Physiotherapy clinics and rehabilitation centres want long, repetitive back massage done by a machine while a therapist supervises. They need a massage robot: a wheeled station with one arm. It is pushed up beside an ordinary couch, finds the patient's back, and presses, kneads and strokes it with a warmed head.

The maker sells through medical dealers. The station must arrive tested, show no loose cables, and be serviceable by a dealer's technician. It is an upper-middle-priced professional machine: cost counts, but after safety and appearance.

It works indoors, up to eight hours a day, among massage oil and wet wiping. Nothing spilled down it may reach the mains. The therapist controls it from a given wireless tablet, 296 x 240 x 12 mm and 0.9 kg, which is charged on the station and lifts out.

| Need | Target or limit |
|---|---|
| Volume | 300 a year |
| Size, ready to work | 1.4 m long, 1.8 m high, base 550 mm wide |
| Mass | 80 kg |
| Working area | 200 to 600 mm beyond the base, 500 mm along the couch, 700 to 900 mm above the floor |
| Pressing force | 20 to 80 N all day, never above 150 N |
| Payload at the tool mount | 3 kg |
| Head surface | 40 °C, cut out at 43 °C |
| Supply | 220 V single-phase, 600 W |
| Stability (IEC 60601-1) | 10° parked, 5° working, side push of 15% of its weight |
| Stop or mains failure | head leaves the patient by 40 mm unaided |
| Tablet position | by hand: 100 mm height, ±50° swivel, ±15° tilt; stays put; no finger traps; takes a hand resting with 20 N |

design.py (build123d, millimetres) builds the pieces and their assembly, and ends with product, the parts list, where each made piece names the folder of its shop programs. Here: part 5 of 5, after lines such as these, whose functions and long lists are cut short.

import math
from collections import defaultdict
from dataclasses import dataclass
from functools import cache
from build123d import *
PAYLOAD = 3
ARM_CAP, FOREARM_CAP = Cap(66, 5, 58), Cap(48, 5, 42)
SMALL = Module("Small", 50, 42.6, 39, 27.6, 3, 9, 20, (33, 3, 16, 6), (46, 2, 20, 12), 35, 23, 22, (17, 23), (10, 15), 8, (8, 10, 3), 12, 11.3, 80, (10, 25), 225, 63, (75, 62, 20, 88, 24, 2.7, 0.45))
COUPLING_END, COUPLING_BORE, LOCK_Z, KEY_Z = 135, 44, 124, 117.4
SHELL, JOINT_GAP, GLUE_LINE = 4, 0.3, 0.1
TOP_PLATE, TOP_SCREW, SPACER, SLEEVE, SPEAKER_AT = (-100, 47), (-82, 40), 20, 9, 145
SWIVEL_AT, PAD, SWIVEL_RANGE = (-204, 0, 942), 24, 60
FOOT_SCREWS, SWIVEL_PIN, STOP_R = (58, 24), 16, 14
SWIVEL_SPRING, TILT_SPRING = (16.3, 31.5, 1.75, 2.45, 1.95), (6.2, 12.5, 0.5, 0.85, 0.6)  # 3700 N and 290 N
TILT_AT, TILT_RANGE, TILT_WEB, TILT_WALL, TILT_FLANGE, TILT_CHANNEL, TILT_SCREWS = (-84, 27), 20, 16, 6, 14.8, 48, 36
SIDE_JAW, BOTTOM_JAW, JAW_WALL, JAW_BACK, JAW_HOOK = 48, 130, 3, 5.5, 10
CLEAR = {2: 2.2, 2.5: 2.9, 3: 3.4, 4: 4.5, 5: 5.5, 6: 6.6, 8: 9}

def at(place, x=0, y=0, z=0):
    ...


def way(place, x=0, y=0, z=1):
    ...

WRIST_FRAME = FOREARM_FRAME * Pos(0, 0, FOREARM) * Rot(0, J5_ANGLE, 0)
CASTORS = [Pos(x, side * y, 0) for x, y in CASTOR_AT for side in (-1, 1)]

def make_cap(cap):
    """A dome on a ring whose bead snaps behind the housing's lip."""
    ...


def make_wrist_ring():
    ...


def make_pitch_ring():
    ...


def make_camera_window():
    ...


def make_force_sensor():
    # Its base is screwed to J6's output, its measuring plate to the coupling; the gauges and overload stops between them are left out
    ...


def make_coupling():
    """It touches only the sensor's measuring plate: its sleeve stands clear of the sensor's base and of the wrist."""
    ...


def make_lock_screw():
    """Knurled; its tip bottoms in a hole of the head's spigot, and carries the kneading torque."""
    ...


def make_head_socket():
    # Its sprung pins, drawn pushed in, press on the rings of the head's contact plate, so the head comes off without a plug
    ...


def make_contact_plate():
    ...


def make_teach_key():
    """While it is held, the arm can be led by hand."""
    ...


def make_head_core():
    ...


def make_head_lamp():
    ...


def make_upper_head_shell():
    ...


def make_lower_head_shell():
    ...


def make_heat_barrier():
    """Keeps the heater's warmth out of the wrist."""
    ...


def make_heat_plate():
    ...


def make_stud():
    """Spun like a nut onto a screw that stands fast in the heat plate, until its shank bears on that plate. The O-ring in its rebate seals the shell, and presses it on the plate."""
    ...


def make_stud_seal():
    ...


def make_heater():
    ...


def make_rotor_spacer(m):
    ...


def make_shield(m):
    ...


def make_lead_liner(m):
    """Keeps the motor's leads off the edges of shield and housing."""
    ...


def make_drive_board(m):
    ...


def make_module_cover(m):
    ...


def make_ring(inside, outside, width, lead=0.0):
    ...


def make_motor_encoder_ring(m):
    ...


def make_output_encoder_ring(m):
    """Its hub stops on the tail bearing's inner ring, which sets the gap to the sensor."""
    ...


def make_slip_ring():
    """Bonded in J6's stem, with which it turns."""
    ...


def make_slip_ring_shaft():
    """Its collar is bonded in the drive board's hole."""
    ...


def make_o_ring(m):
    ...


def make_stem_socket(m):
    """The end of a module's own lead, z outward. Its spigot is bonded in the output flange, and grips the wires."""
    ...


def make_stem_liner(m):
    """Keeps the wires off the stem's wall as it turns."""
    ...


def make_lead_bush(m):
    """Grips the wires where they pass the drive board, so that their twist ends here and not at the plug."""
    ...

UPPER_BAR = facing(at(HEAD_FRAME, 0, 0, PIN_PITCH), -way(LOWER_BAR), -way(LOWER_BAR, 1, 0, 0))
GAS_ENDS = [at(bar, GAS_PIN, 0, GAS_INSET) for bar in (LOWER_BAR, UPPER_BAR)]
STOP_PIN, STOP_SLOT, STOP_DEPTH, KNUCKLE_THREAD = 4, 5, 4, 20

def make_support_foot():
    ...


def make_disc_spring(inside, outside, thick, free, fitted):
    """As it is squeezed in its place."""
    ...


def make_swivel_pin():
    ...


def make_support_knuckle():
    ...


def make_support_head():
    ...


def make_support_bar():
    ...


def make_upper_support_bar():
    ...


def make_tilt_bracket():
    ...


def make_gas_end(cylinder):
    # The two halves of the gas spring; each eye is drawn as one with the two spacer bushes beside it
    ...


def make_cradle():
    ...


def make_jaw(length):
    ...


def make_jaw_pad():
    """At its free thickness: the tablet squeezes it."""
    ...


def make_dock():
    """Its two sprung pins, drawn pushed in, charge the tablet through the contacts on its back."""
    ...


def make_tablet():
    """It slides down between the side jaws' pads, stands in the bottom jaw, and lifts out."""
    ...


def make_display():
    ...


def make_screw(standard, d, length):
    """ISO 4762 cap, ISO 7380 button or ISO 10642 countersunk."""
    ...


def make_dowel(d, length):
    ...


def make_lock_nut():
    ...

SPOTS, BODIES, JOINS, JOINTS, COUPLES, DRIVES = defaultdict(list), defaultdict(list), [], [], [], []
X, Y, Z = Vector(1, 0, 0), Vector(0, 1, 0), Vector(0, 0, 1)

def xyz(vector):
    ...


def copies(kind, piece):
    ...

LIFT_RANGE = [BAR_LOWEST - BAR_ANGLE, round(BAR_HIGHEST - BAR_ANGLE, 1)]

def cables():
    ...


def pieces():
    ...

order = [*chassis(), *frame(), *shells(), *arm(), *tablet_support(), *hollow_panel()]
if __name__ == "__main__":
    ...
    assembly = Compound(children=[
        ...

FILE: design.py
        *copies("Small rotor spacer", make_rotor_spacer(SMALL)),  # Small rotor spacer
        *copies("Small shield", make_shield(SMALL)),  # Small shield
        *copies("Small lead liner", make_lead_liner(SMALL)),  # Small lead liner
        *copies("Motor encoder ring 17", make_motor_encoder_ring(SMALL)),  # Motor encoder ring 17
        *copies("Small O-ring", make_o_ring(SMALL)),  # Small O-ring
        *copies("Output encoder ring 10", make_output_encoder_ring(SMALL)),  # Output encoder ring 10
        *copies("Small drive board", make_drive_board(SMALL)),  # Small drive board
        *copies("Small module cover", make_module_cover(SMALL)),  # Small module cover
        *copies("Small stem liner", make_stem_liner(SMALL)),  # Small stem liner
        *copies("Stem socket 8", make_stem_socket(SMALL)),  # Stem socket 8
        *copies("Lead bush 8", make_lead_bush(SMALL)),  # Lead bush 8
        *copies("Slip ring", make_slip_ring()),  # Slip ring
        *copies("Slip ring shaft", make_slip_ring_shaft()),  # Slip ring shaft
        *copies("Pitch ring", make_pitch_ring()),  # Pitch ring
        *copies("Wrist ring", make_wrist_ring()),  # Wrist ring
        *copies("Camera window", make_camera_window()),  # Camera window
        *copies("Forearm cap", make_cap(FOREARM_CAP)),  # Forearm cap
        *copies("Force sensor", make_force_sensor()),  # Force sensor

        *copies("Coupling", make_coupling()),  # Coupling
        *copies("Head core", make_head_core()),  # Head core
        *copies("Heat plate", make_heat_plate()),  # Heat plate
        *copies("Upper head shell", make_upper_head_shell()),  # Upper head shell
        *copies("Head socket", make_head_socket()),  # Head socket
        *copies("Teach key", make_teach_key()),  # Teach key
        *copies("Head lamp", make_head_lamp()),  # Head lamp
        *copies("Contact plate", make_contact_plate()),  # Contact plate
        *copies("Heat barrier", make_heat_barrier()),  # Heat barrier
        *copies("Heater", make_heater()),  # Heater
        *copies("Lower head shell", make_lower_head_shell()),  # Lower head shell
        *copies("Stud", make_stud()),  # Stud
        *copies("Stud seal", make_stud_seal()),  # Stud seal
        *copies("Lock screw", make_lock_screw()),  # Lock screw
        *copies("Support foot", make_support_foot()),  # Support foot
        *copies("Support knuckle", make_support_knuckle()),  # Support knuckle
        *copies("Support head", make_support_head()),  # Support head
        *copies("Support bar", make_support_bar()),  # Support bar
        *copies("Upper support bar", make_upper_support_bar()),  # Upper support bar
        *copies("Gas cylinder", make_gas_end(True)),  # Gas cylinder
        *copies("Gas rod", make_gas_end(False)),  # Gas rod
        *copies("Tilt bracket", make_tilt_bracket()),  # Tilt bracket
        *copies("Tablet", make_tablet()),  # Tablet
        *copies("Swivel spring", make_disc_spring(*SWIVEL_SPRING)),  # Swivel spring
        *copies("Tilt spring", make_disc_spring(*TILT_SPRING)),  # Tilt spring
        *copies("Friction washer", make_ring(SWIVEL_PIN + 0.2, 23, 1)),  # Friction washer
        *copies("Swivel pin", make_swivel_pin()),  # Swivel pin
        *copies("Lock nut M6", make_lock_nut()),  # Lock nut M6
        *copies("Cradle", make_cradle()),  # Cradle
        *copies("Display", make_display()),  # Display
        *copies("Side jaw", make_jaw(SIDE_JAW)),  # Side jaw
        *copies("Bottom jaw", make_jaw(BOTTOM_JAW)),  # Bottom jaw
        *copies("Jaw pad", make_jaw_pad()),  # Jaw pad
        *copies("Dock", make_dock()),  # Dock
        *copies("Cowl sleeve", make_ring(CLEAR[5], SLEEVE, SHELL)),  # Cowl sleeve
        *copies("Button screw M3x10", make_screw("ISO7380", 3, 10)),  # Button screw M3x10
        *copies("Button screw M4x10", make_screw("ISO7380", 4, 10)),  # Button screw M4x10
        *copies("Button screw M4x5", make_screw("ISO7380", 4, 5)),  # Button screw M4x5
        *copies("Cap screw M2.5x20", make_screw("ISO4762", 2.5, 20)),  # Cap screw M2.5x20
        *copies("Cap screw M2.5x8", make_screw("ISO4762", 2.5, 8)),  # Cap screw M2.5x8
        *copies("Cap screw M2x20", make_screw("ISO4762", 2, 20)),  # Cap screw M2x20
        *copies("Cap screw M2x30", make_screw("ISO4762", 2, 30)),  # Cap screw M2x30
        *copies("Cap screw M2x35", make_screw("ISO4762", 2, 35)),  # Cap screw M2x35
        *copies("Cap screw M3x10", make_screw("ISO4762", 3, 10)),  # Cap screw M3x10
        *copies("Cap screw M3x16", make_screw("ISO4762", 3, 16)),  # Cap screw M3x16
        *copies("Cap screw M3x25", make_screw("ISO4762", 3, 25)),  # Cap screw M3x25
        *copies("Cap screw M3x6", make_screw("ISO4762", 3, 6)),  # Cap screw M3x6
        *copies("Cap screw M4x14", make_screw("ISO4762", 4, 14)),  # Cap screw M4x14
        *copies("Cap screw M4x20", make_screw("ISO4762", 4, 20)),  # Cap screw M4x20
        *copies("Cap screw M4x25", make_screw("ISO4762", 4, 25)),  # Cap screw M4x25
        *copies("Cap screw M4x8", make_screw("ISO4762", 4, 8)),  # Cap screw M4x8
        *copies("Cap screw M5x6", make_screw("ISO4762", 5, 6)),  # Cap screw M5x6
        *copies("Cap screw M6x20", make_screw("ISO4762", 6, 20)),  # Cap screw M6x20
        *copies("Cap screw M6x45", make_screw("ISO4762", 6, 45)),  # Cap screw M6x45
        *copies("Cap screw M8x25", make_screw("ISO4762", 8, 25)),  # Cap screw M8x25
        *copies("Cap screw M8x60", make_screw("ISO4762", 8, 60)),  # Cap screw M8x60
        *copies("Dowel 3x10", make_dowel(3, 10)),  # Dowel 3x10
        *copies("Dowel 4x12", make_dowel(4, 12)),  # Dowel 4x12
        *copies("Dowel 5x36", make_dowel(5, 36)),  # Dowel 5x36
        *copies("Dowel 5x40", make_dowel(5, 40)),  # Dowel 5x40
        *copies("Sunk screw M3x8", make_screw("ISO10642", 3, 8)),  # Sunk screw M3x8
        *copies("Sunk screw M4x10", make_screw("ISO10642", 4, 10)),  # Sunk screw M4x10
        *copies("Sunk screw M4x12", make_screw("ISO10642", 4, 12)),  # Sunk screw M4x12
        *copies("Sunk screw M4x16", make_screw("ISO10642", 4, 16)),  # Sunk screw M4x16
        *copies("Sunk screw M4x35", make_screw("ISO10642", 4, 35)),  # Sunk screw M4x35
        *copies("Sunk screw M5x35", make_screw("ISO10642", 5, 35)),  # Sunk screw M5x35
        *copies("Sunk screw M8x70", make_screw("ISO10642", 8, 70)),  # Sunk screw M8x70
    ])
    product = {
        "name": "AI massage robot",
        "yearly": 300,
        "pieces": pieces(),
        "bodies": dict(BODIES),
        "joins": JOINS,
        "joints": JOINTS,
        "couples": COUPLES,
        "drives": DRIVES,
        "loops": [{"between": ["upper bar", "support head"], "at": xyz(UPPER_BAR.position), "axis": xyz(Y)},
                  {"between": ["gas rod", "upper bar"], "at": xyz(GAS_ENDS[1]), "axis": xyz(Y)}],
        "stops": [*[{"joint": "swivel", "at": side * SWIVEL_RANGE, "between": ["Support knuckle-1", f"Dowel {STOP_PIN}x12-1"]} for side in (-1, 1)],
                  {"joint": "lift", "at": LIFT_RANGE[0], "between": ["Support bar-1", "Support knuckle-1"]},
                  {"joint": "lift", "at": LIFT_RANGE[1], "between": ["Support bar-1", "Upper support bar-1"]},
                  {"joint": "tablet", "at": 0, "between": ["Tablet-1", "Bottom jaw-1"]},
                  *[{"joint": "tilt", "at": side * TILT_RANGE, "between": ["Tilt bracket-1", "Support head-1"]} for side in (-1, 1)]],
        "rolls": {"along": xyz(X), "wheels": [[f"wheel {k}", f"Castor wheels-{k}"] for k in range(1, len(CASTORS) + 1)]},
        "tools": [{"on": "Coupling-1", "at": xyz(at(WRIST_FRAME, 0, 0, COUPLING_END)), "payload_kg": PAYLOAD}],
        "cables": cables(),
        "order": order,
        "show": [{"light": True, "move": {"tilt": -10, "swivel": 25}, "seconds": 0.6},
                 {"move": {"J2": 24, "J3": -10, "J5": -12}, "seconds": 0.9},
                 {"move": {"J1": 25, "J2": 32, "J3": -19, "J4": -34, "J5": -5, "J6": 190}, "seconds": 1.1},
                 {"move": {"J1": 0, "J2": 24, "J3": -10, "J4": 0, "J5": -12, "J6": 0}, "seconds": 0.9},
                 {"move": {"J1": -25, "J2": 32, "J3": -19, "J4": 34, "J5": -5, "J6": -190}, "seconds": 0.9},
                 {"move": {"J1": 0, "J3": -26, "J4": 0, "J5": -4, "J6": 0}, "seconds": 1},
                 {"move": {"J2": 0, "J3": 0, "J5": 0, "tilt": 0, "swivel": 0}, "seconds": 1}],
        # The head presses with 20 to 80 N, and never with more than 150.
        "spec": {"size": [1180, None, 1610], "grams": 60000, "volts": 220, "watts": 600, "hot": {"Heater-1": 40},
                 "loads": [{"on": "Stud-1", "newtons": 150, "way": xyz(-way(WRIST_FRAME))}]},
    }
